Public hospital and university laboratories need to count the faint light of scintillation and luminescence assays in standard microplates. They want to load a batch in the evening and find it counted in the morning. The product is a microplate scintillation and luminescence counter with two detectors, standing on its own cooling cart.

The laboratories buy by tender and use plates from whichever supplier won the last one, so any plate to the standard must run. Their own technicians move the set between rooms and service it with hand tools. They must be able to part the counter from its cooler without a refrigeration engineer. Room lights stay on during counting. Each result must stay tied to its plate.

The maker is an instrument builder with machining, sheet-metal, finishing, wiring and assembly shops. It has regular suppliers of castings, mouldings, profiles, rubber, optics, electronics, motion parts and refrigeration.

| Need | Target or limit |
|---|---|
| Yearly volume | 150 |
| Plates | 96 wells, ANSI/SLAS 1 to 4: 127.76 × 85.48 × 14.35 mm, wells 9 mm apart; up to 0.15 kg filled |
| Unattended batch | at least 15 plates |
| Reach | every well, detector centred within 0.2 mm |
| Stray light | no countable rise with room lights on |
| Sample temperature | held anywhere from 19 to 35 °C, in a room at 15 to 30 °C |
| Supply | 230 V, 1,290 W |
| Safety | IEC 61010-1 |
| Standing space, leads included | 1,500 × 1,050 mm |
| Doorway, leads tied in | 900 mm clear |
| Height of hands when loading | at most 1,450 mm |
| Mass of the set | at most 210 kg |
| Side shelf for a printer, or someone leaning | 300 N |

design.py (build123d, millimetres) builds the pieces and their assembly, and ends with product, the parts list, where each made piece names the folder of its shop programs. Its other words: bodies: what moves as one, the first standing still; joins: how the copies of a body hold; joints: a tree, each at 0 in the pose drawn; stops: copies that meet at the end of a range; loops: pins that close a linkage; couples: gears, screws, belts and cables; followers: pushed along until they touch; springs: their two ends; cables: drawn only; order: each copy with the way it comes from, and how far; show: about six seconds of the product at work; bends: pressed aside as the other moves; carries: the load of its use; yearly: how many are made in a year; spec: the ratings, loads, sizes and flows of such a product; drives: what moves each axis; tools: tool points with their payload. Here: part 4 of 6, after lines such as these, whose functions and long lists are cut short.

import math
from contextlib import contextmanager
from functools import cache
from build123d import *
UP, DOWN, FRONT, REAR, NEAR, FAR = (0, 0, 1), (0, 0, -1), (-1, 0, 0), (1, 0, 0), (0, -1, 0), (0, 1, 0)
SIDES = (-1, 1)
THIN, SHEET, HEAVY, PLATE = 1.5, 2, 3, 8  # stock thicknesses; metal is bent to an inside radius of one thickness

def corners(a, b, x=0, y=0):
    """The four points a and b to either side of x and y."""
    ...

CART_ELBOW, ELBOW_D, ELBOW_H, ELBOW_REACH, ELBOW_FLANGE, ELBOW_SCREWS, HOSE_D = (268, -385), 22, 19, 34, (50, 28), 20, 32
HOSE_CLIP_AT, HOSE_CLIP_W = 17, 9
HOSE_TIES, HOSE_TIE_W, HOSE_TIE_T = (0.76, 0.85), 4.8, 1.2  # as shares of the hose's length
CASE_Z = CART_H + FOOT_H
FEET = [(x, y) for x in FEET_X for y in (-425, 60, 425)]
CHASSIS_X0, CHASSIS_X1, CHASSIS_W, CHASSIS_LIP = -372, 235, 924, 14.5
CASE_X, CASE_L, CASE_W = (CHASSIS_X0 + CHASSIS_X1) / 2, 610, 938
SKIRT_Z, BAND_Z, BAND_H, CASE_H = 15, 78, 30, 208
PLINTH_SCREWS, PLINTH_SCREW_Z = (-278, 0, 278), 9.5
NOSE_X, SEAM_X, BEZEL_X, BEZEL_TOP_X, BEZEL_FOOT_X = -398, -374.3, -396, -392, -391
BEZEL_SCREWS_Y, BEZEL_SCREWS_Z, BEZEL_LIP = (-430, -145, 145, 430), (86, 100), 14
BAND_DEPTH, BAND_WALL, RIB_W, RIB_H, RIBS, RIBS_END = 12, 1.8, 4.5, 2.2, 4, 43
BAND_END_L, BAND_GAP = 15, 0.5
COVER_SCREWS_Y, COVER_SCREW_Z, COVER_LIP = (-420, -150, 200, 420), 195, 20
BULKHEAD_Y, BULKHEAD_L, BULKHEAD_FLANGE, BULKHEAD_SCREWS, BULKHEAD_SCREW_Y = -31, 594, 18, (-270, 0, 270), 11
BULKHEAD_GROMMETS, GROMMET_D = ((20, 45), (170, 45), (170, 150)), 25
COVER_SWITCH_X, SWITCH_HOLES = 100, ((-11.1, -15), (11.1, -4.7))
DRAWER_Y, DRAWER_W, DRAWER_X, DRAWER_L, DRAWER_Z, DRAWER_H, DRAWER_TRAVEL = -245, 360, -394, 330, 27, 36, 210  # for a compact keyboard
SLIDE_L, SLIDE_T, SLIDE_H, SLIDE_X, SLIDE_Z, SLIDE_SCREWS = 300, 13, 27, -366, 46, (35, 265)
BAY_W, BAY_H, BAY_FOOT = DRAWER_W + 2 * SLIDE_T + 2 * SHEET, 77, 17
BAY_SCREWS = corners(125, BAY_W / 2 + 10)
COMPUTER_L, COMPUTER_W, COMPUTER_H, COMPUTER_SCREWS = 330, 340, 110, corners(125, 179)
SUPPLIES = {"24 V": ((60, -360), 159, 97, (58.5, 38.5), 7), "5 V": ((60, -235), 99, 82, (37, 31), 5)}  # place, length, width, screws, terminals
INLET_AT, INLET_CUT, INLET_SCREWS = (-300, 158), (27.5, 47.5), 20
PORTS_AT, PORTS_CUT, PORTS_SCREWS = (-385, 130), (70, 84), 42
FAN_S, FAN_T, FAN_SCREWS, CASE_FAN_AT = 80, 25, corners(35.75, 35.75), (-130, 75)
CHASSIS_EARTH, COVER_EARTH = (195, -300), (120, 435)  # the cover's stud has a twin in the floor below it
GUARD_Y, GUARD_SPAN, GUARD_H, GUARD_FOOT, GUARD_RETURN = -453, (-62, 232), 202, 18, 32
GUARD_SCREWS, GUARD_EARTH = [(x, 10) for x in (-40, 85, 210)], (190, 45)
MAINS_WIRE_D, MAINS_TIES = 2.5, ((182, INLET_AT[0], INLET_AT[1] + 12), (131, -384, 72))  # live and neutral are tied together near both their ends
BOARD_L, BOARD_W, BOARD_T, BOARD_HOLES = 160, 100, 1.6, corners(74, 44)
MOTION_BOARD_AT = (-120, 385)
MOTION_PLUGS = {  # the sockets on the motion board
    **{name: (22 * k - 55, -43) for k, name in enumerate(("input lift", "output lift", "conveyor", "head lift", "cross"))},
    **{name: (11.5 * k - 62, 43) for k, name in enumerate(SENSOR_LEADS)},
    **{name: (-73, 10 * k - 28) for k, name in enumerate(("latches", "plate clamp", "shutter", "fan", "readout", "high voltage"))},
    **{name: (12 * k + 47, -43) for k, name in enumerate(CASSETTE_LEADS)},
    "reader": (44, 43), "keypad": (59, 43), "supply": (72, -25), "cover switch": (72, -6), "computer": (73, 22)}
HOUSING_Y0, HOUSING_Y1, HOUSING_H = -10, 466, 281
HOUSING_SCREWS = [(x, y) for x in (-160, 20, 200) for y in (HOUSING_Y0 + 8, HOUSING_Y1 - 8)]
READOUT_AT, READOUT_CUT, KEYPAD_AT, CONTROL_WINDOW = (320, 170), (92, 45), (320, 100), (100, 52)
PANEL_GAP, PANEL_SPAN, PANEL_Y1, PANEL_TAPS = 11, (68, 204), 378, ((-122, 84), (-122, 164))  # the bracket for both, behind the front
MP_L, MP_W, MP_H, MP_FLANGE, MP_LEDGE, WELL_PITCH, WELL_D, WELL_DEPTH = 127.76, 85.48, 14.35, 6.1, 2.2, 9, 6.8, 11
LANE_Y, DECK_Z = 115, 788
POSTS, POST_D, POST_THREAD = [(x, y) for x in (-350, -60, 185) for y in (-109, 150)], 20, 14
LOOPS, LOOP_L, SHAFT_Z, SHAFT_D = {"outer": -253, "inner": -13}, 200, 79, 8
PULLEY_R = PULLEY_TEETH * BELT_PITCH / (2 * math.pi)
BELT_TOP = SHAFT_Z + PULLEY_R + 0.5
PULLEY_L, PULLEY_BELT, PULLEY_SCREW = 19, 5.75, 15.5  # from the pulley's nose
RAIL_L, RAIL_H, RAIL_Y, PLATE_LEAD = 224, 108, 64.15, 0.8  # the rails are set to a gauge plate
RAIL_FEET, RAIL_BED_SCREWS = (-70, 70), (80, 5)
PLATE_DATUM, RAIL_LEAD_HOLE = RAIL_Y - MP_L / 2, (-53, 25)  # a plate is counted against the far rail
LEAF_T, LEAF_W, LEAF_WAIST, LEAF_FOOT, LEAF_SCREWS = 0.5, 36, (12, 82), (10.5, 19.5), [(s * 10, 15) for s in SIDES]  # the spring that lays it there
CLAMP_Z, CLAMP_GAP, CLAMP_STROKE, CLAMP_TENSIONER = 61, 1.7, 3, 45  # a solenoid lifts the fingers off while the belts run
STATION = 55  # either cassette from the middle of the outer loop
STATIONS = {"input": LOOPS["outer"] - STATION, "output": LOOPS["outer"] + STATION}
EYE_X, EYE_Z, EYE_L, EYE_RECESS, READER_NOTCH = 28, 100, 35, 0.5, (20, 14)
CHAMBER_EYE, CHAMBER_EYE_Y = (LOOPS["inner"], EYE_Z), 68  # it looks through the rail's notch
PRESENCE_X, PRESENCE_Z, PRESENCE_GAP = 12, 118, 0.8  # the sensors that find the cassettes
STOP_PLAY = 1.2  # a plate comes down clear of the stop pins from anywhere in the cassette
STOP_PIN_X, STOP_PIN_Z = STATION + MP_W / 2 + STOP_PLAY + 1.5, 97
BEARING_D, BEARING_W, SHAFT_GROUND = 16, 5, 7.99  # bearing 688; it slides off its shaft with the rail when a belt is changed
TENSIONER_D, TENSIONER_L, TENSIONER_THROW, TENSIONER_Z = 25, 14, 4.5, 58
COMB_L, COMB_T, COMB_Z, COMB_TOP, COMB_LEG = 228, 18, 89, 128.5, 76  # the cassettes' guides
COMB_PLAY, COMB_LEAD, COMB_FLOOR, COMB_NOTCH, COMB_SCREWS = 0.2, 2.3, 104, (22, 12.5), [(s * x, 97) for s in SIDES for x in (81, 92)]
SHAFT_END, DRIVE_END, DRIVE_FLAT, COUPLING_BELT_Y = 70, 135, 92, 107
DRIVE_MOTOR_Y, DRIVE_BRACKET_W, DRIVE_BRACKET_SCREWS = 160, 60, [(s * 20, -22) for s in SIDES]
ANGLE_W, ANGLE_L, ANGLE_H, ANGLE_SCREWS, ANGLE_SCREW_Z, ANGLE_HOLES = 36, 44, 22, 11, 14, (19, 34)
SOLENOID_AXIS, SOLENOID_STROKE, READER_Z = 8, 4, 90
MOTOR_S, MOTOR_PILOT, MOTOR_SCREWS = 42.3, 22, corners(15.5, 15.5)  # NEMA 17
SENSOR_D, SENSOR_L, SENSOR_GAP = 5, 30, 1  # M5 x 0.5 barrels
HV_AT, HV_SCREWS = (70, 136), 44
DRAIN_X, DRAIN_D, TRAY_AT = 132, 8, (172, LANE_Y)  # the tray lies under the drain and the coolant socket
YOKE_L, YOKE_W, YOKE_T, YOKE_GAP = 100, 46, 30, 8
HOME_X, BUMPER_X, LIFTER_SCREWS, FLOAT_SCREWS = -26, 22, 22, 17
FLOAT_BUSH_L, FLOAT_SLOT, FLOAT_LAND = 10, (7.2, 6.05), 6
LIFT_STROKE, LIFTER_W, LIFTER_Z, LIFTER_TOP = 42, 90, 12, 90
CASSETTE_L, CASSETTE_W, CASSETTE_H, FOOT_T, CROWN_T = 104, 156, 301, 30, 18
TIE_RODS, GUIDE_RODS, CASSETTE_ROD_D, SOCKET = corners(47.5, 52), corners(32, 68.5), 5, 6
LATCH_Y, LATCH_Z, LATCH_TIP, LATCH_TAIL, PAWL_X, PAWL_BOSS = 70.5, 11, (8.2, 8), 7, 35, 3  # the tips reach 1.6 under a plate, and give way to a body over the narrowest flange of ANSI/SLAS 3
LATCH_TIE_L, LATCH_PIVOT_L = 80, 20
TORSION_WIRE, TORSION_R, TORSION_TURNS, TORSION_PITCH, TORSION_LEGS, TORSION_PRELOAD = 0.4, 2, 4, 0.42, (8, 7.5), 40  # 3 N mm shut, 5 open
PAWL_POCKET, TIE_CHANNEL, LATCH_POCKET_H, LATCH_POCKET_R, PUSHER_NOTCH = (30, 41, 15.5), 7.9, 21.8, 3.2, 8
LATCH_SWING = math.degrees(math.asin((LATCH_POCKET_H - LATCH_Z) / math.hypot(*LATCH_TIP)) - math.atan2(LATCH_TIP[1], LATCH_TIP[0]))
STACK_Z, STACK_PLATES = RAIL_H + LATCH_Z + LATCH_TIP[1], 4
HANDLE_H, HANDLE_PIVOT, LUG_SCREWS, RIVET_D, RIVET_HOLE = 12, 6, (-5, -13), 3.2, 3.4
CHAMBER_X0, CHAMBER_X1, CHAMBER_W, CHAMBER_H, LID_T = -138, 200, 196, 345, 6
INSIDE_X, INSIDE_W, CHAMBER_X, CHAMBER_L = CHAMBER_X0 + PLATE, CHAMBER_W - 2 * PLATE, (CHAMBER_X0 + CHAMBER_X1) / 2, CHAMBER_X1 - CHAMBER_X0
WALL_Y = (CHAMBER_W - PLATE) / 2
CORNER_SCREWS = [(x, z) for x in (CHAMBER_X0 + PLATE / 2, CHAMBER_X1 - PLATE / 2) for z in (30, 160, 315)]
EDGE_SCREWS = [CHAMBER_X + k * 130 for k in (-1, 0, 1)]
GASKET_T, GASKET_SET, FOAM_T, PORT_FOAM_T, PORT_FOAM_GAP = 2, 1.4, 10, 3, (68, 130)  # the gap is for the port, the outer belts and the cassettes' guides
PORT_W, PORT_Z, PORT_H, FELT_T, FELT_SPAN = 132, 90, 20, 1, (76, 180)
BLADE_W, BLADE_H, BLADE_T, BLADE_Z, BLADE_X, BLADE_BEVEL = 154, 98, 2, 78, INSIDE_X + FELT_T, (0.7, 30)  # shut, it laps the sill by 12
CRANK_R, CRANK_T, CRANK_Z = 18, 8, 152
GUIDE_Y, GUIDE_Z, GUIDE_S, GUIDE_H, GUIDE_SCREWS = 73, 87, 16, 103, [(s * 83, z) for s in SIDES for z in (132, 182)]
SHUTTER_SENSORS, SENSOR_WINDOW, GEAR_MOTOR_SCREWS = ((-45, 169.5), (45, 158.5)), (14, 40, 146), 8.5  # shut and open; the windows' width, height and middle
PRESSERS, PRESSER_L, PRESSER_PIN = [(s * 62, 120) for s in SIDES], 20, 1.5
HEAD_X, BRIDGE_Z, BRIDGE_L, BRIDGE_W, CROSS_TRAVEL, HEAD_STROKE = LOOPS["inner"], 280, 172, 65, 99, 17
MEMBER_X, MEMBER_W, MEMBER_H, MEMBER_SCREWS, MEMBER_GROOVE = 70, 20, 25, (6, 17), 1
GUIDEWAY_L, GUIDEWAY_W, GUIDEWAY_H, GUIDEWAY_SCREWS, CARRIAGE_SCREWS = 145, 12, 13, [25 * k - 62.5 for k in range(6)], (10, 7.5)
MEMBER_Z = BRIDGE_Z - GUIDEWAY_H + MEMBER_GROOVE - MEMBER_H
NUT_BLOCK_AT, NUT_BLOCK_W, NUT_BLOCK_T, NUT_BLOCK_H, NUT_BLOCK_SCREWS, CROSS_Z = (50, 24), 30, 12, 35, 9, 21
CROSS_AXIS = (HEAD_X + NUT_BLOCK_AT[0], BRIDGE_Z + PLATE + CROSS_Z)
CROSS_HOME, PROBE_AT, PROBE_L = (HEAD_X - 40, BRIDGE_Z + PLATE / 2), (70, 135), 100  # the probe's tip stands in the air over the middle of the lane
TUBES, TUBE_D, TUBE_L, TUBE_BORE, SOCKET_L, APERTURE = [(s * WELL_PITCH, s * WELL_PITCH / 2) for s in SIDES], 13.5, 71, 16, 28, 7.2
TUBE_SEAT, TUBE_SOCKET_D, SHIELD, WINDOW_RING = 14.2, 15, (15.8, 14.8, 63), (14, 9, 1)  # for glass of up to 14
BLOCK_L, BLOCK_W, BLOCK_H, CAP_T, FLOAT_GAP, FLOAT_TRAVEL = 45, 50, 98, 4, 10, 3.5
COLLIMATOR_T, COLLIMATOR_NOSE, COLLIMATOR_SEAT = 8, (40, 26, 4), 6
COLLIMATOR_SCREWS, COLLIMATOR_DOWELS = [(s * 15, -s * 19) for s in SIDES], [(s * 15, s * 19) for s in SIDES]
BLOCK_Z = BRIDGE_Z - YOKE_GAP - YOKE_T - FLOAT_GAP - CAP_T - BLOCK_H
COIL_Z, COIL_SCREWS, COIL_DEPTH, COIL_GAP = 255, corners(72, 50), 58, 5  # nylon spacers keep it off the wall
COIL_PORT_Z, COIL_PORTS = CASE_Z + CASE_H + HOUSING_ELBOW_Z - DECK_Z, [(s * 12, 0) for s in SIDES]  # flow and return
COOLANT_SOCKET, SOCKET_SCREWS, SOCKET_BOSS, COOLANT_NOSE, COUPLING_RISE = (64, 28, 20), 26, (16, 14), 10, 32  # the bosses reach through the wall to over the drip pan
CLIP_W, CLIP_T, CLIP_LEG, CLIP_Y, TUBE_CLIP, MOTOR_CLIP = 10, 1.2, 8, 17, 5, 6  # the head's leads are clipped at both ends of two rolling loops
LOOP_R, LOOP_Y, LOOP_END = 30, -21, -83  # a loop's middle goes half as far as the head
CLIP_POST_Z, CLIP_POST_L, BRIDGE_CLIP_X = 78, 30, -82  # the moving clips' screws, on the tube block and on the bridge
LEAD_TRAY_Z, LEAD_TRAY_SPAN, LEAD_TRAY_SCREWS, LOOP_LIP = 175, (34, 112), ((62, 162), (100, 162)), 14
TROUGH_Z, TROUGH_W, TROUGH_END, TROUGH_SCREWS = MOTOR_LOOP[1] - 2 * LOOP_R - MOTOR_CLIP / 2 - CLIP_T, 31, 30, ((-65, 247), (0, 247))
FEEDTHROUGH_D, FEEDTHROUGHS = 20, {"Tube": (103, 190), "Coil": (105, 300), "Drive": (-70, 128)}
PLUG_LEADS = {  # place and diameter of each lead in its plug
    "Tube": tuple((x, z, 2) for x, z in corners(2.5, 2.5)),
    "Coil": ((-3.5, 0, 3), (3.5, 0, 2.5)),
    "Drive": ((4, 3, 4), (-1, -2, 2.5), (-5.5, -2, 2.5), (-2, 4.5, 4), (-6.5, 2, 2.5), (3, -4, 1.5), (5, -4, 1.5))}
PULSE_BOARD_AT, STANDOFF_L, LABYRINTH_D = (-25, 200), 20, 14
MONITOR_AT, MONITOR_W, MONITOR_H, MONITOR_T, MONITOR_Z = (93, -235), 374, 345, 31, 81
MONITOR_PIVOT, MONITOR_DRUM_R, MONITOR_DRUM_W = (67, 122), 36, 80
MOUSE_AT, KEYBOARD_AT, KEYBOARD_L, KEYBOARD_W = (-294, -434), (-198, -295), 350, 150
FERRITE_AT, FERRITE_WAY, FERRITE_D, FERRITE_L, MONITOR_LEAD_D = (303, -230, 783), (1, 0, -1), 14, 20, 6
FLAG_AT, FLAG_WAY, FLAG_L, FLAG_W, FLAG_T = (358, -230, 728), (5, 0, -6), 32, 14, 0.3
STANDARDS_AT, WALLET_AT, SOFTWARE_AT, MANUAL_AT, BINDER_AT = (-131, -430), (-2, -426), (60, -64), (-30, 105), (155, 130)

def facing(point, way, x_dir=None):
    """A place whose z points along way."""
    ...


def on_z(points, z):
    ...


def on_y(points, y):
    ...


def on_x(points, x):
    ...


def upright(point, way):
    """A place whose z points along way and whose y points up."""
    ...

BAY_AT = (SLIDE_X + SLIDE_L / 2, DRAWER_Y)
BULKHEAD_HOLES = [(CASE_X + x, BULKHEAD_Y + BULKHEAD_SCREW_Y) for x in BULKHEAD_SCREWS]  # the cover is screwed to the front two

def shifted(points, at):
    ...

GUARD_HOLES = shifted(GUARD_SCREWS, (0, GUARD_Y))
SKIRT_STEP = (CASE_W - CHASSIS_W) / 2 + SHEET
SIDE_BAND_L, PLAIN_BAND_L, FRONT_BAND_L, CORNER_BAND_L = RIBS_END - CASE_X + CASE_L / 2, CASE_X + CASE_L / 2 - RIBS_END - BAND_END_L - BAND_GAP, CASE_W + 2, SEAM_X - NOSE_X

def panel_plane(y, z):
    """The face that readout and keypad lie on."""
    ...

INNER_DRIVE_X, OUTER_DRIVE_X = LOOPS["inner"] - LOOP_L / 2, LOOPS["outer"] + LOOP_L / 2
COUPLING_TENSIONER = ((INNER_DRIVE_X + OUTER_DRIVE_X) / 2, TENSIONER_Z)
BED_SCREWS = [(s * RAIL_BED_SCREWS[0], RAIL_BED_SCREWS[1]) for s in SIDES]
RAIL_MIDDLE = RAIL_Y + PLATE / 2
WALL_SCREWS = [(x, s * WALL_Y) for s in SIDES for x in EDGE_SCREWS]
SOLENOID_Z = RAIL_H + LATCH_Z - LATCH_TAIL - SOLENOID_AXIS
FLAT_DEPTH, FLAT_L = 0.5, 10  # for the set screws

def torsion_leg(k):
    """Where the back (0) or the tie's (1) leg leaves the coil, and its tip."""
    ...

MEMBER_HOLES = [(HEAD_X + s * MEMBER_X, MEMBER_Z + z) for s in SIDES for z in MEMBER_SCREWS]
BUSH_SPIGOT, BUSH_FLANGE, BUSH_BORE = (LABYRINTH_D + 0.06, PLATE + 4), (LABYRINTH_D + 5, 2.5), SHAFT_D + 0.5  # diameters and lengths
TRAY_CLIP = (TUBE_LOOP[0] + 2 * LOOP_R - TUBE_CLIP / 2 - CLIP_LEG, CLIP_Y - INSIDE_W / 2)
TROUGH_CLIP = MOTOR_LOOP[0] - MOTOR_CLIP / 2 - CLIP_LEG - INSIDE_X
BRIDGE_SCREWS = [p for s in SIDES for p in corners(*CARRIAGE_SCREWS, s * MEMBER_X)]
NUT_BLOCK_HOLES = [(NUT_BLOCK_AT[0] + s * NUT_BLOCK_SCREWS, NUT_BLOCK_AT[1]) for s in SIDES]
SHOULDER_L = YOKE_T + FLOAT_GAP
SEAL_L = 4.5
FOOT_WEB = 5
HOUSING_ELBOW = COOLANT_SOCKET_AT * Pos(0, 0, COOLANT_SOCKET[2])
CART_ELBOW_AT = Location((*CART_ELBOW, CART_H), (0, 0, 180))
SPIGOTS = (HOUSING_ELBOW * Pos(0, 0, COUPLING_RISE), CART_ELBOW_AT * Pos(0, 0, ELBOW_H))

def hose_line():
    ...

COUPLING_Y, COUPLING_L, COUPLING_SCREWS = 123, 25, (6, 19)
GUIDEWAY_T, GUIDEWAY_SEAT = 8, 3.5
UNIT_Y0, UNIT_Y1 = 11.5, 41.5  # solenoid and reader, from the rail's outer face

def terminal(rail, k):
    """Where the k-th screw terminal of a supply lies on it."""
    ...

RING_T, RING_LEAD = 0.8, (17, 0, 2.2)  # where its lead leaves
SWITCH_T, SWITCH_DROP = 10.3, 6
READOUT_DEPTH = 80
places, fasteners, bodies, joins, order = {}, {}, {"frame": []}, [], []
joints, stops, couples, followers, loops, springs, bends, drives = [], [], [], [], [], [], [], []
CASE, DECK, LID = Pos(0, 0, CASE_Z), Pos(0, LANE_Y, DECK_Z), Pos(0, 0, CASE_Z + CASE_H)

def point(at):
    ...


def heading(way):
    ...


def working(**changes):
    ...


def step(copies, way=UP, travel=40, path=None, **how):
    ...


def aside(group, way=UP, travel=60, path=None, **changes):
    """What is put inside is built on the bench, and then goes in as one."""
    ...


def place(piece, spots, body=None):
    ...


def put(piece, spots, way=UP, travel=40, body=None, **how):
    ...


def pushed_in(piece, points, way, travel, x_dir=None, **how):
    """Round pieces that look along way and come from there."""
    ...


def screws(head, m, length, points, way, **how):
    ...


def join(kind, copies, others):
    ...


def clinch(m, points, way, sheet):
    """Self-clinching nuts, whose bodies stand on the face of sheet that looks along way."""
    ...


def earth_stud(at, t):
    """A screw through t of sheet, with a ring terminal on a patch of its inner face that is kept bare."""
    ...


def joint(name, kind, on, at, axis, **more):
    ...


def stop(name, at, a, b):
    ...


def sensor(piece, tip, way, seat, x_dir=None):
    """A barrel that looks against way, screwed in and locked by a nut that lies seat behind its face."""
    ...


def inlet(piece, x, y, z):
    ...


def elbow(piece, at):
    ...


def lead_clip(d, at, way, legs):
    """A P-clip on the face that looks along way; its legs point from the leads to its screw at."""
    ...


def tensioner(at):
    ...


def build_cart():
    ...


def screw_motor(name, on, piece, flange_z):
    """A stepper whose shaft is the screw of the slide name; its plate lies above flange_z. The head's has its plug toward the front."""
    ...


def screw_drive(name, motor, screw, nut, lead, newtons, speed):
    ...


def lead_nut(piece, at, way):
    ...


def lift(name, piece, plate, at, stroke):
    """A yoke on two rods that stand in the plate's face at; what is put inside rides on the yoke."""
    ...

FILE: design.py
def build_head(bridge):
    with lift("head lift", "Head", bridge, DECK * facing((HEAD_X, 0, BRIDGE_Z), DOWN, REAR), HEAD_STROKE) as yoke:
        for z in (YOKE_T - FLOAT_BUSH_L, 0):
            join("press", put("Float bush", [(0, FLOAT_SCREWS, YOKE_GAP + z)], DOWN, YOKE_T + 3), yoke)
        with working(frame=DECK * Pos(HEAD_X, 0, BLOCK_Z)):
            seat = BLOCK_H + CAP_T
            coils = put("Head spring", [(0, s * FLOAT_SCREWS, seat) for s in SIDES], DOWN, 15)
            with aside("tube block", DOWN, 20, body="head float"):
                put("Tube block", [(0, 0, 0)])
                join("press", put("Dowel 3x10", on_z(COLLIMATOR_DOWELS, -3.5), DOWN, 10), ["Tube block-1"])
                put("Collimator", [(0, 0, 0)], DOWN, 10)
                screws("Countersunk", 3, 10, on_z(COLLIMATOR_SCREWS, COLLIMATOR_NOSE[2] - COLLIMATOR_T), DOWN)
                glass = WINDOW_RING[2] - COLLIMATOR_SEAT
                put("Window ring", on_z(TUBES, -COLLIMATOR_SEAT), UP, BLOCK_H + 10)
                join("glue", put("Tube shield", on_z(TUBES, 0), UP, BLOCK_H + 5), ["Tube block-1"])
                put("Photomultiplier", on_z(TUBES, glass), UP, BLOCK_H + 10)
                put("Tube pad", on_z(TUBES, glass + TUBE_L + SOCKET_L), UP, 10)
                put("Tube cap", [(0, 0, BLOCK_H)], UP, 10)
                pushed_in("Standoff M4x30", [(BLOCK_L / 2, CLIP_Y, CLIP_POST_Z)], REAR, 12, UP)
                lead_clip(TUBE_CLIP, (BLOCK_L / 2 + CLIP_POST_L, CLIP_Y, CLIP_POST_Z), REAR, UP)
            heads = put("Shoulder screw", [(0, s * FLOAT_SCREWS, seat) for s in SIDES], UP, SHOULDER_L + 15, "head float")
            joint("head float", "slide", "head lift", (0, 0, seat), UP, range=[0, FLOAT_TRAVEL])
            springs.extend({"copy": coil, "from": ["head float", point((0, s * FLOAT_SCREWS, seat))], "to": ["head lift", point((0, s * FLOAT_SCREWS, seat + FLOAT_GAP))]} for coil, s in zip(coils, SIDES))
    stop("head float", 0, heads, yoke)
    stop("head float", FLOAT_TRAVEL, heads, bridge)
    followers.append({"joint": "head float", "between": ["Collimator-1", "Microplate-1"], "toward": -1})


def build_cross_slide():
    rail_z = MEMBER_Z + MEMBER_H - MEMBER_GROOVE
    with aside("bridge", UP, 10, body="cross"):
        bridge = put("Bridge", [(HEAD_X, 0, BRIDGE_Z)])
        with aside("nut block", UP, 15):
            at = (CROSS_AXIS[0], NUT_BLOCK_AT[1], BRIDGE_Z + PLATE)
            put("Nut block", [upright(at, FAR)])
            nut = lead_nut("Cross", (at[0], at[1] + NUT_BLOCK_T / 2, CROSS_AXIS[1]), FAR)
        screws("Cap", 4, 16, on_z(shifted(NUT_BLOCK_HOLES, (HEAD_X, 0)), BRIDGE_Z), DOWN)
        build_head(bridge)
        lead_clip(MOTOR_CLIP, (HEAD_X + BRIDGE_CLIP_X, CLIP_Y, BRIDGE_Z + PLATE), UP, REAR)
    for s in SIDES:
        x = HEAD_X + s * MEMBER_X
        with aside(f"side member {s:+}", DOWN, 20):
            put("Side member", [(x, 0, MEMBER_Z)])
            carriage = place("Carriage", [(x, 0, rail_z)], "cross")
            step(place("Profile rail", [(x, 0, rail_z)]) + carriage, UP, 15)
            for ys in ([y for y in GUIDEWAY_SCREWS if abs(y) > 25], [y for y in GUIDEWAY_SCREWS if abs(y) < 25]):
                shift = {"aside": {carriage[0]: [0, CROSS_TRAVEL / 2, 0]}} if len(ys) == 2 else {}
                screws("Cap", 3, 8, [(x, y, rail_z + GUIDEWAY_SEAT) for y in ys], UP, **shift)
    screws("Cap", 3, 8, on_z(shifted(BRIDGE_SCREWS, (HEAD_X, 0)), BRIDGE_Z + PLATE - 3), UP, body="cross")
    joint("cross", "slide", "frame", (HEAD_X, 0, BRIDGE_Z), FAR, range=[-CROSS_TRAVEL / 2, CROSS_TRAVEL / 2])
    return bridge, nut


# ---- Conveyor
PLATE_TRAVEL, PER_MM = [STATIONS["input"] - HEAD_X - STOP_PLAY, STATION + STOP_PLAY], 180 / (math.pi * PULLEY_R)  # and the shafts' degrees for each millimetre


def pulley(x, y, inward):
    """A pulley on the shaft at x, with its nose at y."""
    wheel = put("Pulley", [facing((x, y, SHAFT_Z), (0, inward, 0), UP)], (0, math.copysign(1, y), 0), 90)
    screws("Set", 4, 5, [(x, y + inward * PULLEY_SCREW, SHAFT_Z + SHAFT_D / 2 - FLAT_DEPTH + 5)], UP)
    return wheel


@contextmanager
def rail_unit(name, at, s):
    """An angle on a rail's face that looks toward the near (-1) or far (1) side; what is put inside stands on it."""
    with working(frame=DECK * Location(at, (0, 0, 90 - 90 * s))):
        with aside(name, FAR, 15):
            put("Rail angle", [(0, 0, 0)])
            yield
            screws("Button", 3, 5, [(0, y, -SHEET) for y in ANGLE_HOLES], DOWN)
        screws("Button", 4, 8, [(k * ANGLE_SCREWS, SHEET, -ANGLE_SCREW_Z) for k in SIDES], FAR)


def solenoid(name, pieces, at, s, stroke, **more):
    with rail_unit(f"{name} solenoid", at, s):
        coil, plunger = place(pieces[0], [(0, 0, 0)]), place(pieces[1], [(0, 0, 0)], name)
        step(coil + plunger, UP, 10)
        joint(name, "slide", "frame", (0, UNIT_Y0, SOLENOID_AXIS), NEAR, range=[0, stroke], **more)
    drives.append({"joint": name, "by": coil + plunger, "rated": 4, "peak": 8, "speed": 60, "brake": False})
    return plunger


def build_plate_clamp():
    plunger = solenoid("plate clamp", ("Clamp solenoid", "Clamp plunger"), (HEAD_X, -RAIL_Y, CLAMP_Z - SOLENOID_AXIS), 1, CLAMP_STROKE)
    leaf = put("Plate spring", [(0, 0, -PLATE)], DOWN, 15)
    screws("Button", 4, 6, on_z(LEAF_SCREWS, -PLATE - LEAF_T), DOWN)
    bends.append(leaf + plunger)


CARRY_AFTER = {"shutter crank": 180, "plate clamp": CLAMP_STROKE}


def build_loop(name, middle):
    rails, wheels = {}, {}
    ends = {f"{name} {'drive' if x in (INNER_DRIVE_X, OUTER_DRIVE_X) else 'idler'}": x for x in (middle - LOOP_L / 2, middle + LOOP_L / 2)}

    def rail(s):
        with aside(f"{name} rail {s:+}", (0, s, 0), DRIVE_END, frame=DECK * upright((middle, s * RAIL_Y, 0), (0, -s, 0))):
            clamps = name == "inner" and s < 0
            rails[s] = put("Clamp rail" if clamps else "Conveyor rail", [(0, 0, 0)])
            for body, x in ends.items():
                seat = [(s * (x - middle), SHAFT_Z, -BEARING_W)]
                outer = place("Bearing outer ring", seat)
                step(outer + place("Bearing inner ring", seat, body), UP, 10)
                join("press", outer, rails[s])
            put("Belt bed", [(0, SHAFT_Z, 0)], UP, 10)
            screws("Cap", 4, 16, on_z(shifted(BED_SCREWS, (0, SHAFT_Z)), -PLATE), DOWN)
            tensioner(Pos(CLAMP_TENSIONER if clamps else 0, TENSIONER_Z))
            end = STOP_PIN_X * s * (1 if name == "inner" else -1)
            join("press", put("Dowel 3x14", [(end, STOP_PIN_Z, -PLATE)], UP, 12), rails[s])
            for x in [k * EYE_X for k in SIDES if s > 0 and name == "outer"]:
                sensor("Plate sensor", (x, EYE_Z, -EYE_RECESS), DOWN, PLATE - EYE_RECESS)
            if clamps:
                build_plate_clamp()

    put("Rail strip", [(middle, s * RAIL_MIDDLE, 0) for s in SIDES], UP, 15)
    with aside(f"{name} loop", UP, 20):
        rail(-1)
        for body, x in ends.items():
            with aside(f"{body} shaft", FAR, 30, body=body):
                put("Drive shaft" if "drive" in body else "Idler shaft", [facing((x, 0, SHAFT_Z), FAR, UP)])
                for s in SIDES:
                    wheels[body, s] = pulley(x, s * RAIL_Y, -s)
            limits = {"range": [round(mm * PER_MM, 1) for mm in PLATE_TRAVEL], "after": CARRY_AFTER} if x == INNER_DRIVE_X else {}
            joint(body, "hinge", "frame", (x, 0, SHAFT_Z), FAR, **limits)
        belts = put("Conveyor belt", [upright((middle, s * (RAIL_Y - PULLEY_BELT), SHAFT_Z), FAR) for s in SIDES], in_place="wound")
        rail(1)
    screws("Cap", 4, 25, [(middle + x, s * RAIL_MIDDLE, -PLATE) for x in RAIL_FEET for s in SIDES], DOWN)
    couples.extend({"follows": f"{name} idler", "drive": f"{name} drive", "between": wheels[f"{name} idler", s] + wheels[f"{name} drive", s], "belt": belt} for s, belt in zip(SIDES, belts))
    return wheels[f"{name} drive", -1], belts


PRESENCE_Y = CASSETTE_W / 2 + PRESENCE_GAP


def build_cassette_guide(s):
    with working(frame=DECK * upright((LOOPS["outer"], s * (RAIL_Y + PLATE), 0), (0, -s, 0))):
        with aside(f"cassette guide {s:+}", DOWN, 70):
            put("Cassette guide", [(0, 0, 0)])
            face = PRESENCE_Y - RAIL_Y - PLATE
            for x in [k * PRESENCE_X for k in SIDES if s < 0]:
                sensor("Home sensor", (x, PRESENCE_Z, -face), DOWN, COMB_T - face)
        screws("Button", 4, 25, on_z(COMB_SCREWS, -COMB_T), DOWN)


def build_drive():
    with working(body="outer drive"):
        outer = pulley(OUTER_DRIVE_X, COUPLING_BELT_Y + PULLEY_BELT, -1)
    with working(body="inner drive"):
        inner = pulley(INNER_DRIVE_X, COUPLING_BELT_Y - PULLEY_BELT, 1)
    belt = put("Coupling belt", [upright(((INNER_DRIVE_X + OUTER_DRIVE_X) / 2, COUPLING_BELT_Y, SHAFT_Z), FAR)], in_place="wound")
    tensioner(upright(on_y([COUPLING_TENSIONER], CHAMBER_W / 2)[0], FAR))
    couples.append({"follows": "outer drive", "drive": "inner drive", "between": outer + inner, "belt": belt[0]})
    pushed_in("Shaft coupling", [(INNER_DRIVE_X, COUPLING_Y, SHAFT_Z)], FAR, 20, UP, body="inner drive")
    with aside("conveyor motor", FAR, 45):
        put("Motor bracket", [(INNER_DRIVE_X, DRIVE_MOTOR_Y, 0)])
        at = [facing((INNER_DRIVE_X, DRIVE_MOTOR_Y, SHAFT_Z), NEAR, REAR)]
        motor, spindle = place("Conveyor motor", at), place("Conveyor motor shaft", at, "inner drive")
        step(motor + spindle, FAR, 30)
        screws("Cap", 3, 6, on_y(shifted(MOTOR_SCREWS, (INNER_DRIVE_X, SHAFT_Z)), DRIVE_MOTOR_Y - HEAVY), NEAR)
    screws("Cap", 4, 10, on_z(shifted(DRIVE_BRACKET_SCREWS, (INNER_DRIVE_X, DRIVE_MOTOR_Y)), HEAVY), UP)
    screws("Set", 4, 6, [(INNER_DRIVE_X, COUPLING_Y + y, SHAFT_Z + d / 2 - FLAT_DEPTH + 6) for y, d in zip(COUPLING_SCREWS, (SHAFT_D, 5))], UP, body="inner drive")
    drives.append({"joint": "inner drive", "by": motor + spindle, "rated": 0.3, "peak": 0.5, "speed": 450, "brake": False})


# ---- Dark chamber
SHUTTER_FACE = GUIDE_S + HEAVY  # the gear motor's flange, from the port wall


def build_shutter():
    with aside("port wall", UP, CHAMBER_H, frame=DECK * upright((INSIDE_X, 0, 0), REAR)):
        wall = put("Port wall", [(0, 0, -PLATE)])
        join("glue", put("Shutter felt", [(0, PORT_Z + PORT_H / 2, 0)], UP, 10), wall)
        put("Shutter blade", [(0, BLADE_Z, FELT_T)], UP, 10, "shutter")
        step(place("Near guide", [(0, GUIDE_Z, 0)]) + place("Far guide", [(0, GUIDE_Z, 0)]), UP, 15)
        with aside("shutter drive", UP, 20):
            put("Shutter plate", [(0, CRANK_Z, GUIDE_S)])
            at = [facing((0, CRANK_Z, SHUTTER_FACE), DOWN, FRONT)]
            motor, spindle = place("Shutter motor", at), place("Shutter motor shaft", at, "shutter crank")
            step(motor + spindle, UP, 20)
            screws("Button", 3, 6, [(s * GEAR_MOTOR_SCREWS, CRANK_Z, GUIDE_S) for s in SIDES], DOWN)
            low = FELT_T + BLADE_T + 2.2
            with aside("crank", DOWN, 15, body="shutter crank"):
                crank = put("Crank", [(0, CRANK_Z, low)])
                join("press", put("Dowel 4x12", [(0, CRANK_Z - CRANK_R, low + CRANK_T - 12)], DOWN, 12), crank)
            screws("Set", 3, 5, [(0, CRANK_Z + 2 - FLAT_DEPTH + 5, low + CRANK_T / 2 + 1)], FAR, body="shutter crank")
            tip = FELT_T + BLADE_T + SENSOR_GAP
            for y, z in SHUTTER_SENSORS:
                sensor("Home sensor", (y, z, tip), UP, SHUTTER_FACE - tip)
        screws("Cap", 4, 25, on_z(GUIDE_SCREWS, SHUTTER_FACE), UP)
        pushed_in("Spring plunger", on_z(PRESSERS, FELT_T + BLADE_T), UP, SHUTTER_FACE)
        with aside("lead trough", UP, 10):
            clinch(4, [(CLIP_Y, TROUGH_Z - THIN, TROUGH_CLIP)], NEAR, put("Lead trough", [(0, TROUGH_Z, 0)]))
            lead_clip(MOTOR_CLIP, (CLIP_Y, TROUGH_Z, TROUGH_CLIP), FAR, DOWN)
        screws("Button", 4, 8, on_z(TROUGH_SCREWS, THIN), UP)
        joint("shutter crank", "hinge", "frame", (0, CRANK_Z, low), UP, range=[0, 360])  # it turns one way, half a turn from sensor to sensor
        joint("shutter", "slide", "frame", (0, BLADE_Z, FELT_T), FAR, range=[0, 2 * CRANK_R])
        loops.append({"between": ["shutter", "shutter crank"], "type": "slot", "at": point((0, CRANK_Z - CRANK_R, FELT_T + BLADE_T / 2)), "axis": heading(UP), "along": heading(REAR)})
    drives.append({"joint": "shutter crank", "by": motor + spindle, "rated": 0.35, "peak": 0.8, "speed": 210, "brake": False})


def side_wall_screws(s):
    screws("Cap", 4, 25, [(x, s * WALL_Y, -PLATE) for x in EDGE_SCREWS], DOWN)


def wall_bumper(s, wall):
    bumper = put("Bumper", [facing((HEAD_X, s * INSIDE_W / 2, CROSS_HOME[1]), (0, s, 0))], (0, -s, 0), 10)
    join("glue", bumper, wall)
    return bumper


def build_chamber():
    outside = CHAMBER_W / 2
    seal = pushed_in("Light seal", [(INNER_DRIVE_X, outside - BUSH_SPIGOT[1] - SEAL_L, SHAFT_Z)], FAR, 60, body="inner drive")
    join("press", seal, ["Drive shaft-2"])
    with aside("far wall", FAR, 60):
        far = put("Far wall", [upright((0, outside, 0), NEAR)])
        join("press", pushed_in("Labyrinth bush", [(INNER_DRIVE_X, outside, SHAFT_Z)], FAR, 15), far)
        join("press", pushed_in("Probe bush", on_y([PROBE_AT], outside), FAR, 15), far)
        with aside("lead tray", NEAR, 20, frame=DECK * Pos(0, INSIDE_W / 2, LEAD_TRAY_Z)):
            clinch(4, [(*TRAY_CLIP, -THIN)], DOWN, put("Lead tray", [(0, 0, 0)]))
            lead_clip(TUBE_CLIP, (*TRAY_CLIP, 0), UP, FRONT)
        screws("Button", 4, 8, on_y(LEAD_TRAY_SCREWS, INSIDE_W / 2 - THIN), NEAR)
        with working(frame=DECK * facing((CROSS_AXIS[0], INSIDE_W / 2, CROSS_AXIS[1]), NEAR, REAR)):
            motor, screw = screw_motor("cross", "frame", "Cross", -PLATE)
        bumpers = {1: wall_bumper(1, far)}
        tip = INSIDE_W / 2 - YOKE_GAP + SENSOR_GAP
        sensor("Home sensor", (CROSS_HOME[0], tip, CROSS_HOME[1]), FAR, outside - tip)
        pushed_in("Temperature probe", on_y([PROBE_AT], outside + BUSH_FLANGE[1]), FAR, PROBE_L + 5)
        sensor("Plate sensor", (CHAMBER_EYE[0], CHAMBER_EYE_Y, CHAMBER_EYE[1]), FAR, outside - CHAMBER_EYE_Y)
        for name, at in FEEDTHROUGHS.items():
            join("press", pushed_in(f"{name} feedthrough", on_y([at], outside), FAR, 15, REAR), far)
        join("glue", put("Far insulation", [upright((0, outside + FOAM_T, 0), NEAR)], FAR, 60), far)
    side_wall_screws(1)
    build_shutter()
    with aside("coil wall", REAR, 110, frame=DECK * upright((CHAMBER_X1 - PLATE, 0, 0), FRONT)):
        put("Coil wall", [(0, 0, -PLATE)])
        put("Coolant socket", [facing((0, COIL_PORT_Z, -PLATE), DOWN, FRONT)], DOWN, SOCKET_BOSS[1] + 5)
        screws("Cap", 3, 16, [(s * SOCKET_SCREWS, COIL_PORT_Z, 0) for s in SIDES], UP)
        put("Push-in fitting", on_z(shifted(COIL_PORTS, (0, COIL_PORT_Z)), SOCKET_BOSS[1] - PLATE), UP, 10)
        put("Coil spacer", on_z(shifted(COIL_SCREWS, (0, COIL_Z)), 0), UP, 10)
        put("Cooling coil", [(0, COIL_Z, COIL_GAP)], UP, 35)
        screws("Button", 4, 14, on_z(shifted(COIL_SCREWS, (0, COIL_Z)), COIL_GAP + SHEET), UP)
        put("Fan", [(0, COIL_Z, COIL_GAP + COIL_DEPTH)], UP, 10)
        screws("Cap", 4, 30, on_z(shifted(FAN_SCREWS, (0, COIL_Z)), COIL_GAP + COIL_DEPTH + FAN_T), UP)
    screws("Cap", 4, 16, on_y(CORNER_SCREWS, outside), FAR)
    build_drive()
    with aside("cross slide", NEAR, 200):
        bridge, nut = build_cross_slide()
    screws("Countersunk", 4, 16, on_y(MEMBER_HOLES, outside), FAR)
    with aside("near wall", NEAR, 30):
        near = put("Near wall", [upright((0, -INSIDE_W / 2, 0), NEAR)])
        bumpers[-1] = wall_bumper(-1, near)
    side_wall_screws(-1)
    screws("Cap", 4, 16, on_y(CORNER_SCREWS, -outside), NEAR)
    screws("Countersunk", 4, 16, on_y(MEMBER_HOLES, -outside), NEAR)
    for s in SIDES:
        stop("cross", s * CROSS_TRAVEL / 2, bridge, bumpers[s])
    screw_drive("cross", motor, screw, nut, 8, 50, 50)
    put("Lid gasket", [(CHAMBER_X, 0, CHAMBER_H)], UP, 10)
    put("Chamber lid", [(CHAMBER_X, 0, CHAMBER_H + GASKET_SET)], UP, 10)
    screws("Countersunk", 4, 16, on_z(WALL_SCREWS, CHAMBER_H + GASKET_SET + LID_T), UP)
    port = [upright((CHAMBER_X0, 0, 0), FRONT)]
    join("glue", put("Port insulation", port, FRONT, 10) + put("Sill insulation", port, NEAR, CHAMBER_W + 5), ["Port wall-1"])


def insulate():
    join("glue", put("Near insulation", [upright((0, -CHAMBER_W / 2, 0), NEAR)], NEAR, 10), ["Near wall-1"])
    join("glue", put("Rear insulation", [upright((CHAMBER_X1, 0, 0), REAR)], REAR, 22), ["Coil wall-1"])
    join("glue", put("Lid insulation", [(CHAMBER_X, 0, CHAMBER_H + GASKET_SET + LID_T)], UP, 10), ["Chamber lid-1"])
    with working(frame=PULSE_BOARD):
        put("Standoff M3x20", on_z(BOARD_HOLES, -STANDOFF_L), UP, 20)
        put("Pulse board", [(0, 0, 0)], UP, 10)
        put("Standoff M3x20", on_z(BOARD_HOLES, BOARD_T), UP, 10)
        put("Pulse shield", [(0, 0, BOARD_T + STANDOFF_L)], UP, 30)
        screws("Button", 3, 6, on_z(BOARD_HOLES, BOARD_T + STANDOFF_L + THIN), UP)


PULSE_BOARD = DECK * upright((PULSE_BOARD_AT[0], CHAMBER_W / 2 + STANDOFF_L, PULSE_BOARD_AT[1]), FAR)
MOTION_BOARD = CASE * Pos(*MOTION_BOARD_AT, SHEET + STANDOFF_L / 2)


def build_deck():
    deck = put("Deck", [(0, 0, -PLATE)])
    for station, x in STATIONS.items():
        with lift(f"{station} lift", "Lift", deck, DECK * facing((x, 0, 0), UP, FAR), LIFT_STROKE):
            for s in SIDES:
                put("Lifter", [upright((0, s * YOKE_W / 2, LIFTER_Z), (0, s, 0))], (0, s, 0), 10)
                screws("Button", 4, 10, [(k * LIFTER_SCREWS, s * (YOKE_W / 2 + HEAVY), YOKE_GAP + YOKE_T / 2) for k in SIDES], (0, s, 0))
    put("Thermal break", [(CHAMBER_X, 0, 0)], UP, 15)
    join("glue", put("Floor insulation", [(0, 0, 0)], UP, 15), deck)
    build_loop("outer", LOOPS["outer"])
    wheel, belts = build_loop("inner", LOOPS["inner"])
    for s, side in zip(SIDES, ("near", "far")):
        solenoid(f"{side} pusher", ("Solenoid", "Solenoid plunger"), (STATIONS["input"], s * (RAIL_Y + PLATE), SOLENOID_Z), s, 3, after={"input lift": LIFT_STROKE})
    with rail_unit("reader", (LOOPS["outer"], RAIL_Y + PLATE, READER_Z), 1):
        put("Bar code reader", [(0, 0, 0)], UP, 10)
    for s in SIDES:
        build_cassette_guide(s)
    plate = put("Microplate", [(HEAD_X, PLATE_DATUM, BELT_TOP)], UP, 25, "plate")
    joint("plate", "slide", "frame", (HEAD_X, PLATE_DATUM, BELT_TOP), REAR, range=PLATE_TRAVEL, after=CARRY_AFTER, lifts_off=True)
    stop("plate", PLATE_TRAVEL[0], plate, ["Dowel 3x14-1"])
    stop("plate", PLATE_TRAVEL[1], plate, ["Dowel 3x14-3"])
    couples.append({"follows": "plate", "drive": "inner drive", "ratio": round(1 / PER_MM, 5), "between": plate + wheel, "belt": belts[0]})  # it only lies on the belts' backs
    build_chamber()
    put("High-voltage supply", [(*HV_AT, 0)], UP, 10)
    screws("Button", 4, 8, [(HV_AT[0] + s * HV_SCREWS, HV_AT[1], SHEET) for s in SIDES], UP)


# ---- Case
def build_drawer():
    with aside("drawer unit", path=[(30, 0, 0), (0, 0, CASE_H)]):
        put("Drawer", [(DRAWER_X, DRAWER_Y, DRAWER_Z)], body="drawer")
        for s in SIDES:
            at = [facing((SLIDE_X, DRAWER_Y + s * (BAY_W / 2 - SHEET), SLIDE_Z), (0, -s, 0), REAR)]
            step(place("Slide rail", at) + place("Slide runner", at, "drawer"), (0, s, 0), 15)
            screws("Button", 4, 6, [(SLIDE_X + x, DRAWER_Y + s * (DRAWER_W / 2 - THIN), SLIDE_Z) for x in SLIDE_SCREWS], (0, -s, 0), body="drawer")
        with aside("drawer bay", UP, BAY_H):
            bay = put("Drawer bay", [(*BAY_AT, SHEET)])
            clinch(4, on_z(shifted(COMPUTER_SCREWS, BAY_AT), BAY_H), DOWN, bay)
        for s in SIDES:
            screws("Button", 4, 6, [(SLIDE_X + x, DRAWER_Y + s * BAY_W / 2, SLIDE_Z) for x in SLIDE_SCREWS], (0, s, 0))
    screws("Button", 4, 6, on_z(shifted(BAY_SCREWS, BAY_AT), 2 * SHEET), UP)
    joint("drawer", "slide", "frame", (SLIDE_X, DRAWER_Y, SLIDE_Z), FRONT, range=[0, DRAWER_TRAVEL])


def build_electrics():
    with aside("bulkhead", UP, CASE_H):
        bulkhead = put("Bulkhead", [(CASE_X, BULKHEAD_Y, SHEET)])
        clinch(4, on_z(BULKHEAD_HOLES, 2 * SHEET), UP, bulkhead)
        clinch(4, on_z(BULKHEAD_HOLES[:2], CASE_H - THIN - SHEET), DOWN, bulkhead)
        for at in on_y(BULKHEAD_GROMMETS, BULKHEAD_Y):
            pushed_in("Grommet", [at], NEAR, 10)
        top = CASE_H - THIN - SWITCH_DROP
        put("Cover switch", [upright((COVER_SWITCH_X, BULKHEAD_Y, top), NEAR)], NEAR, 10)
        screws("Cap", 3, 16, on_y(shifted(SWITCH_HOLES, (COVER_SWITCH_X, top)), BULKHEAD_Y - SWITCH_T), NEAR)
        pushed_in("Nut M3", on_y(shifted(SWITCH_HOLES, (COVER_SWITCH_X, top)), BULKHEAD_Y + SHEET), FAR, 8)
    screws("Button", 4, 6, on_z(BULKHEAD_HOLES, 0), DOWN)
    for rail, (at, _, _, holes_at, _) in SUPPLIES.items():
        put(f"Supply {rail}", [(*at, SHEET)], UP, CASE_H)
        screws("Button", 3, 5, on_z(corners(*holes_at, *at), 0), DOWN)
    earth_stud(facing((*CHASSIS_EARTH, SHEET), UP, FAR), SHEET)
    earth_stud(facing((*COVER_EARTH, SHEET), UP, FRONT), SHEET)
    join("glue", put("Drip tray", [(*TRAY_AT, SHEET)], UP, 20), ["Chassis-1"])
    inlet("Counter inlet", CHASSIS_X1, *INLET_AT)
    put("Port panel", [upright((CHASSIS_X1, *PORTS_AT), REAR)], REAR, 20)
    screws("Button", 3, 6, [(CHASSIS_X1 + THIN, PORTS_AT[0] + s * PORTS_SCREWS, PORTS_AT[1]) for s in SIDES], REAR)
    put("Fan", [upright((CHASSIS_X1 - SHEET, *CASE_FAN_AT), FRONT)], FRONT, 10)
    screws("Button", 4, 35, on_x(shifted(FAN_SCREWS, CASE_FAN_AT), CHASSIS_X1), REAR)
    pushed_in("Lock nut M4", on_x(shifted(FAN_SCREWS, CASE_FAN_AT), CHASSIS_X1 - SHEET - FAN_T), FRONT, 12)
    with working(frame=MOTION_BOARD):
        put("Standoff M3x10", on_z(BOARD_HOLES, -STANDOFF_L / 2), UP, 10)
        put("Motion board", [(0, 0, 0)], UP, 10)
        screws("Button", 3, 6, on_z(BOARD_HOLES, BOARD_T), UP)


def build_mains_guard():
    with aside("mains guard", UP, CASE_H, frame=CASE * Pos(0, GUARD_Y, SHEET)):
        guard = put("Mains guard", [(0, 0, 0)])
        clinch(4, on_z(GUARD_SCREWS, THIN), UP, guard)
        earth_stud(facing(on_y([GUARD_EARTH], THIN)[0], FAR, UP), THIN)
    screws("Button", 4, 6, on_z(GUARD_HOLES, 0), DOWN)
    put("Mains tie", [facing(MAINS_TIES[0], FRONT, UP), facing(MAINS_TIES[1], DOWN, FRONT)], in_place="tied")


def build_trim():
    middle, crest = BAND_Z + BAND_H / 2, FRONT_BAND_L / 2
    for piece, z in zip(("Lower bezel", "Upper bezel"), BEZEL_SCREWS_Z):
        with aside(piece.lower(), FRONT, 20):
            clinch(3, [(CHASSIS_X0 - THIN, y, z) for y in BEZEL_SCREWS_Y], FRONT, put(piece, [(0, 0, 0)]))
    screws("Cap", 3, 6, [(CHASSIS_X0 + SHEET, y, z) for y in BEZEL_SCREWS_Y for z in BEZEL_SCREWS_Z], REAR)
    front = put("Front band", [facing((NOSE_X, crest, middle), UP, NEAR)], FRONT, 20)
    join("glue", front, ["Lower bezel-1"])
    for s in SIDES:
        with aside(f"skirt {s:+}", REAR, CASE_L + 10):
            skirt = put("Skirt", [Location((CASE_X, s * CASE_W / 2, 0), (0, 0, 90 + 90 * s))])
            clinch(3, [(CASE_X + x, s * (CASE_W / 2 - SKIRT_STEP - THIN), PLINTH_SCREW_Z) for x in PLINTH_SCREWS], (0, -s, 0), skirt)
        screws("Black", 3, 6, [(CASE_X + x, s * CHASSIS_W / 2, PLINTH_SCREW_Z) for x in PLINTH_SCREWS], (0, s, 0))
        turn = (90 + 90 * s, 0, 0)
        join("glue", put("Corner band", [Location((NOSE_X, s * crest, middle), turn)], (0, s, 0), 20), front)
        join("glue", put("Side band", [Location((CASE_X - CASE_L / 2, s * crest, middle), turn)], (0, s, 0), 20), skirt)
        for piece, x in (("Plain band", RIBS_END), ("Band end", RIBS_END + PLAIN_BAND_L + BAND_GAP)):
            join("glue", put(piece, [Location((x, s * (crest - THIN), middle), turn)], (0, s, 0), 20), skirt)


def on_panel(y, z):
    return LID * Location(panel_plane(y, z))


def build_panel():
    with working(frame=LID):
        bracket = put("Panel bracket", [(0, 0, 0)], FAR, 10)
        screws("Button", 4, 8, on_y(PANEL_TAPS, LANE_Y + CHAMBER_W / 2 + SHEET), FAR)
    with working(frame=on_panel(*READOUT_AT)):
        join("snap", put("Temperature readout", [(0, 0, 0)], UP, READOUT_DEPTH + 5), bracket)
    with working(frame=on_panel(*KEYPAD_AT)):
        join("glue", put("Keypad", [(0, 0, 0)], UP, 10), bracket)

def build_cover():
    with aside("cover", UP, HOUSING_H + 80):
        put("Cover", [(0, 0, CASE_H)])
        earth_stud(facing((*COVER_EARTH, CASE_H - THIN), DOWN, FRONT), THIN)
        with aside("housing", UP, 15, frame=LID):
            hood = put("Housing hood", [(0, 0, 0)])
            clinch(3, on_z(HOUSING_SCREWS, THIN), UP, hood)
            join("weld", put("Housing front", [(0, 0, 0)], FRONT, 60), hood)
            join("weld", put("Housing rear", [(0, 0, 0)], REAR, 20), hood)
        screws("Button", 3, 6, on_z(HOUSING_SCREWS, CASE_H - THIN), DOWN)
    screws("Button", 4, 6, [(CHASSIS_X1 + THIN, y, COVER_SCREW_Z) for y in COVER_SCREWS_Y], REAR)
    screws("Button", 4, 6, on_z(BULKHEAD_HOLES[:2], CASE_H), UP)


def build_counter():
    chassis = put("Chassis", [(0, 0, 0)])
    rear = CHASSIS_X1 - SHEET
    clinch(6, on_z(FEET, SHEET), UP, chassis)
    clinch(4, on_z(shifted(BAY_SCREWS, BAY_AT), 0), DOWN, chassis)
    clinch(3, on_z(shifted(BOARD_HOLES, MOTION_BOARD_AT), 0), DOWN, chassis)
    clinch(4, [(rear, y, COVER_SCREW_Z) for y in COVER_SCREWS_Y], FRONT, chassis)
    clinch(3, [(rear, y + s * apart, z) for (y, z), apart in ((INLET_AT, INLET_SCREWS), (PORTS_AT, PORTS_SCREWS)) for s in SIDES], FRONT, chassis)
    feet = put("Rubber foot", on_z(FEET, 0), DOWN, 10)
    screws("Button", 6, 12, on_z(FEET, -FOOT_WEB), DOWN)
    put("Deck post", on_z(shifted(POSTS, (0, LANE_Y)), SHEET), UP, 20)
    screws("Button", 6, 12, on_z(shifted(POSTS, (0, LANE_Y)), 0), DOWN)
    build_drawer()
    build_trim()
    build_electrics()
    put("Computer", [(*BAY_AT, SHEET + BAY_H)], path=[(35, 0, 0), (0, 0, 140)])
    screws("Button", 4, 6, on_z(shifted(COMPUTER_SCREWS, BAY_AT), 2 * SHEET + BAY_H), UP)
    build_mains_guard()
    with aside("deck", UP, CASE_H, frame=DECK):
        build_deck()
    with working(frame=DECK):
        screws("Cap", 6, 20, on_z(POSTS, 0), UP)
        insulate()
    build_panel()
    build_cover()
    return feet


# ---- Cassettes
def build_cassette(station, handle_turn):
    name = f"{station} cassette"
    with aside(name, UP, CASSETTE_H, frame=DECK * Pos(STATIONS[station], 0, RAIL_H), body=name):
        foot = put("Cassette foot", [(0, 0, 0)])
        for s, side in zip(SIDES, ("near", "far")):
            latch, seat = f"{station} {side} latch", upright((-s * (PAWL_X + HEAVY / 2 + TORSION_WIRE), s * LATCH_Y, LATCH_Z), (-s, 0, 0))
            coil = put("Latch spring", [seat], DOWN, LATCH_POCKET_H + 5)
            tips = [point((seat * Pos(torsion_leg(k)[1])).position) for k in (0, 1)]
            springs.append({"copy": coil[0], "from": [name, tips[0]], "to": [latch, tips[1]]})
            with aside(latch, DOWN, LATCH_POCKET_H + 5, body=latch):
                tie = put("Latch tie", [facing((-LATCH_TIE_L / 2, s * LATCH_Y, LATCH_Z - LATCH_TAIL), REAR)])
                for k in SIDES:
                    pawl = put("Pawl", [upright((k * PAWL_X, s * LATCH_Y, LATCH_Z), (-s, 0, 0))], (k, 0, 0), 10)
                    join("press", pawl, tie)
            for k in SIDES:
                join("press", pushed_in("Latch pivot", [(k * (CASSETTE_L / 2 - LATCH_PIVOT_L), s * LATCH_Y, LATCH_Z)], (k, 0, 0), LATCH_PIVOT_L + 5), foot)
            joint(latch, "hinge", name, (0, s * LATCH_Y, LATCH_Z), (-s, 0, 0), range=[0, round(LATCH_SWING, 1)], after={f"{station} lift": LIFT_STROKE})
            stop(latch, 0, pawl, foot)
            stop(latch, round(LATCH_SWING, 1), pawl, foot)
            if station == "input":
                followers.append({"joint": latch, "between": tie + [f"Solenoid plunger-{1 + (s > 0)}"], "toward": -1})
        put("Cassette rod", on_z(TIE_RODS + GUIDE_RODS, FOOT_T - SOCKET), UP, 12)
        screws("Cap", 3, 10, on_z(TIE_RODS, FOOT_T - SOCKET - 4), DOWN)
        put("Surround", [(0, 0, FOOT_T + 0.2)], UP, CASSETTE_H)
        put("Cassette crown", [(0, 0, CASSETTE_H - CROWN_T)], UP, 15)
        screws("Cap", 3, 10, on_z(TIE_RODS, CASSETTE_H - CROWN_T + SOCKET + 4), UP)
        pivot = CASSETTE_H + HANDLE_PIVOT
        with aside(f"{station} handle", UP, 25):
            put("Handle", [Location((0, 0, pivot), (0, 0, handle_turn))], UP, 10, f"{station} handle")
            for s in SIDES:
                put("Handle lug", [upright((0, s * CASSETTE_W / 2, CASSETTE_H), (0, s, 0))], (0, s, 0), 10)
                pushed_in("Rivet", [(0, s * (CASSETTE_W / 2 + SHEET), pivot)], (0, s, 0), 10)
        for s in SIDES:
            screws("Black", 3, 8, [(0, s * (CASSETTE_W / 2 + SHEET), CASSETTE_H + z) for z in LUG_SCREWS], (0, s, 0))
        joint(f"{station} handle", "hinge", name, (0, 0, pivot), NEAR if handle_turn else FAR, range=[0, 180], holds_by="hand")
        joint(name, "slide", "frame", (0, 0, 0), UP, range=[0, 40], comes_out=True, lifts_off=True)
    stop(name, 0, foot, ["Conveyor rail-1"])


def load_stack():
    with working(frame=DECK * Pos(STATIONS["input"], 0, STACK_Z), body="stack"):
        layers = [put("Sample plate", [(0, 0, k * MP_H)], UP, CASSETTE_H) for k in range(STACK_PLATES)]
        layers.append(put("Stack weight", [(0, 0, STACK_PLATES * MP_H)], UP, CASSETTE_H))
        joint("stack", "slide", "input cassette", (0, 0, 0), UP, range=[0, 40], comes_out=True, lifts_off=True)
    for lower, upper in zip(layers, layers[1:]):
        join("rests", upper, lower)
    stop("stack", 0, layers[0], ["Pawl-5"])
    followers.append({"joint": "stack", "between": layers[0] + ["Lifter-1"], "toward": -1})


def set_out():
    with working(frame=LID):
        stand, screen = place("Monitor stand", [(*MONITOR_AT, 0)]), place("Monitor", [(*MONITOR_AT, 0)], "monitor")
        step(stand + screen, UP, 30)
        joint("monitor", "hinge", "frame", (MONITOR_AT[0] + MONITOR_PIVOT[0], MONITOR_AT[1], MONITOR_PIVOT[1]), FAR, range=[0, 15], holds_by=stand + screen)
        join("rests", stand, ["Cover-1"])
        for piece, at in (("Keyboard", KEYBOARD_AT), ("Mouse", MOUSE_AT), ("Standards carton", STANDARDS_AT), ("Disc wallet", WALLET_AT), ("Software box", SOFTWARE_AT)):
            join("rests", put(piece, [(*at, 0)], UP, 30), ["Cover-1"])
        for piece, at in (("Manual", MANUAL_AT), ("Binder", BINDER_AT)):
            join("rests", put(piece, [(*at, HOUSING_H)], UP, 30), ["Housing hood-1"])


def build():
    top = build_cart()
    with aside("counter", UP, 40, frame=CASE):
        feet = build_counter()
    join("rests", feet, top)
    fittings = elbow("Hose elbow", CART_ELBOW_AT) + elbow("Hose coupling", HOUSING_ELBOW)
    clips = []
    for at in SPIGOTS:
        with working(frame=at):
            clips += pushed_in("Hose clip", [(0, -HOSE_CLIP_AT, 0)], NEAR, ELBOW_REACH, REAR)
    hose = put("Coolant hose", [(0, 0, 0)], in_place="threaded")
    join("press", hose, fittings)
    join("clamp", clips, hose)
    join("tie", put("Hose tie", [facing(hose_line() @ t, hose_line() % t, (hose_line() % t).cross(Vector(DOWN))) for t in HOSE_TIES], in_place="tied"), hose)
    put("Ferrite sleeve", [facing(FERRITE_AT, FERRITE_WAY)], REAR, 30)
    put("Lead flag", [facing(FLAG_AT, FLAG_WAY, Vector(FLAG_WAY).cross(Vector(FAR)))], REAR, 30)
    join("press", put("Mains plug", [CASE * upright((CHASSIS_X1, *INLET_AT), REAR)], REAR, 25), ["Counter inlet-1"])  # only its contacts grip it, and it pulls out by hand
    build_cassette("output", 180)
    build_cassette("input", 0)
    load_stack()
    set_out()


build()


# ---- Cables, each with all its cores in one sheath
cables = []
LEAD, GREY_LEAD, EARTH_LEAD, RED_LEAD = "black rubber", "#9a9890 rubber", "#6fae2a rubber", "#b02820 rubber"


def passing(at, way, body="frame"):
    return [body, [round(v, 2) for v in at], [round(v, 3) for v in Vector(way).normalized()]]


def laid(d, *corners_at, body="frame"):
    """Points and directions along straight runs, with each corner rounded to 3.5 diameters."""
    line = [Vector(p) for p in corners_at]
    ways = [(b - a).normalized() for a, b in zip(line, line[1:])]
    run = [(line[0], ways[0])]
    for corner, before, after in zip(line[1:], ways, ways[1:]):
        reach = 3.5 * d * math.tan(math.radians(before.get_angle(after) / 2))
        run += [(corner - before * reach, before), (corner + after * reach, after)]
    return [passing(p, way, body) for p, way in run + [(line[-1], ways[-1])]]


def hanging(*points):
    """Points on a lead that hangs or lies free; it runs on from each toward the next."""
    line = [Vector(p) for p in points]
    ways = [(b - a).normalized() for a, b in zip(line, line[1:])]
    return [passing(p, a + b) for p, a, b in zip(line, ways[:1] + ways, ways + ways[-1:])]


def rolling(d, body, moving, fixed, before, after):
    """A high-flex lead: laid on the body to its place (x, z) in the moving clip, round the loop to its place in the fixed one, and laid on from there."""
    (a, clip_a), (b, clip_b) = ([Vector(p) for p in deck((x, LOOP_Y, z), (x, CLIP_Y - CLIP_W / 2, z))] for x, z in (moving, fixed))
    bight = (a + b) / 2 + Vector(NEAR) * (b - a).length / 2
    return laid(d, *before, clip_a, body=body) + [passing(a, NEAR, body), passing(bight, b - a), passing(b, FAR)] + laid(d, clip_b, *after)


def cable(d, finish, *runs):
    cables.append({"d": d, "finish": finish, "through": [p for run in runs for p in run]})


def wire(d, finish, *corners_at):
    cable(d, finish, laid(d, *corners_at))


def deck(*points):
    return [(x, y + LANE_Y, z + DECK_Z) for x, y, z in points]


def case(*points):
    return [(x, y, z + CASE_Z) for x, y, z in points]


def socket(frame, at, rise):
    """Down onto a board from rise above it."""
    return [tuple((frame * Pos(*at, BOARD_T + z)).position) for z in (rise, 0)]


def to_board(name, rise):
    return socket(MOTION_BOARD, MOTION_PLUGS[name], rise)


def to_supply(rail, k, rise=35):
    x, y, z = Vector(terminal(rail, k)) + Vector(*SUPPLIES[rail][0], SHEET)
    return case((x, y, z + rise), (x, y, z))


def to_ring(k, reach):
    """Into the barrel of the k-th ring terminal, from reach before it."""
    return [tuple((places["Ring terminal"][k] * Pos(x, 0, 0) * Pos(*RING_LEAD)).position) for x in (reach, 0)]


def chamber_exit(plug, hole, inside=20, outside=25):
    (x, z), (dx, dz, _) = FEEDTHROUGHS[plug], PLUG_LEADS[plug][hole]
    return deck((x + dx, INSIDE_W / 2 - inside, z + dz), (x + dx, CHAMBER_W / 2 + outside, z + dz))


def to_readout(k):
    return [tuple((on_panel(*READOUT_AT) * Pos(16 * k - 32, 0, -READOUT_DEPTH - z)).position) for z in (30, 0)]


def bulkhead_exit(k, dx, dz):
    x, z = BULKHEAD_GROMMETS[k]
    return case((x + dx, BULKHEAD_Y - 30, z + dz), (x + dx, BULKHEAD_Y + 22, z + dz))
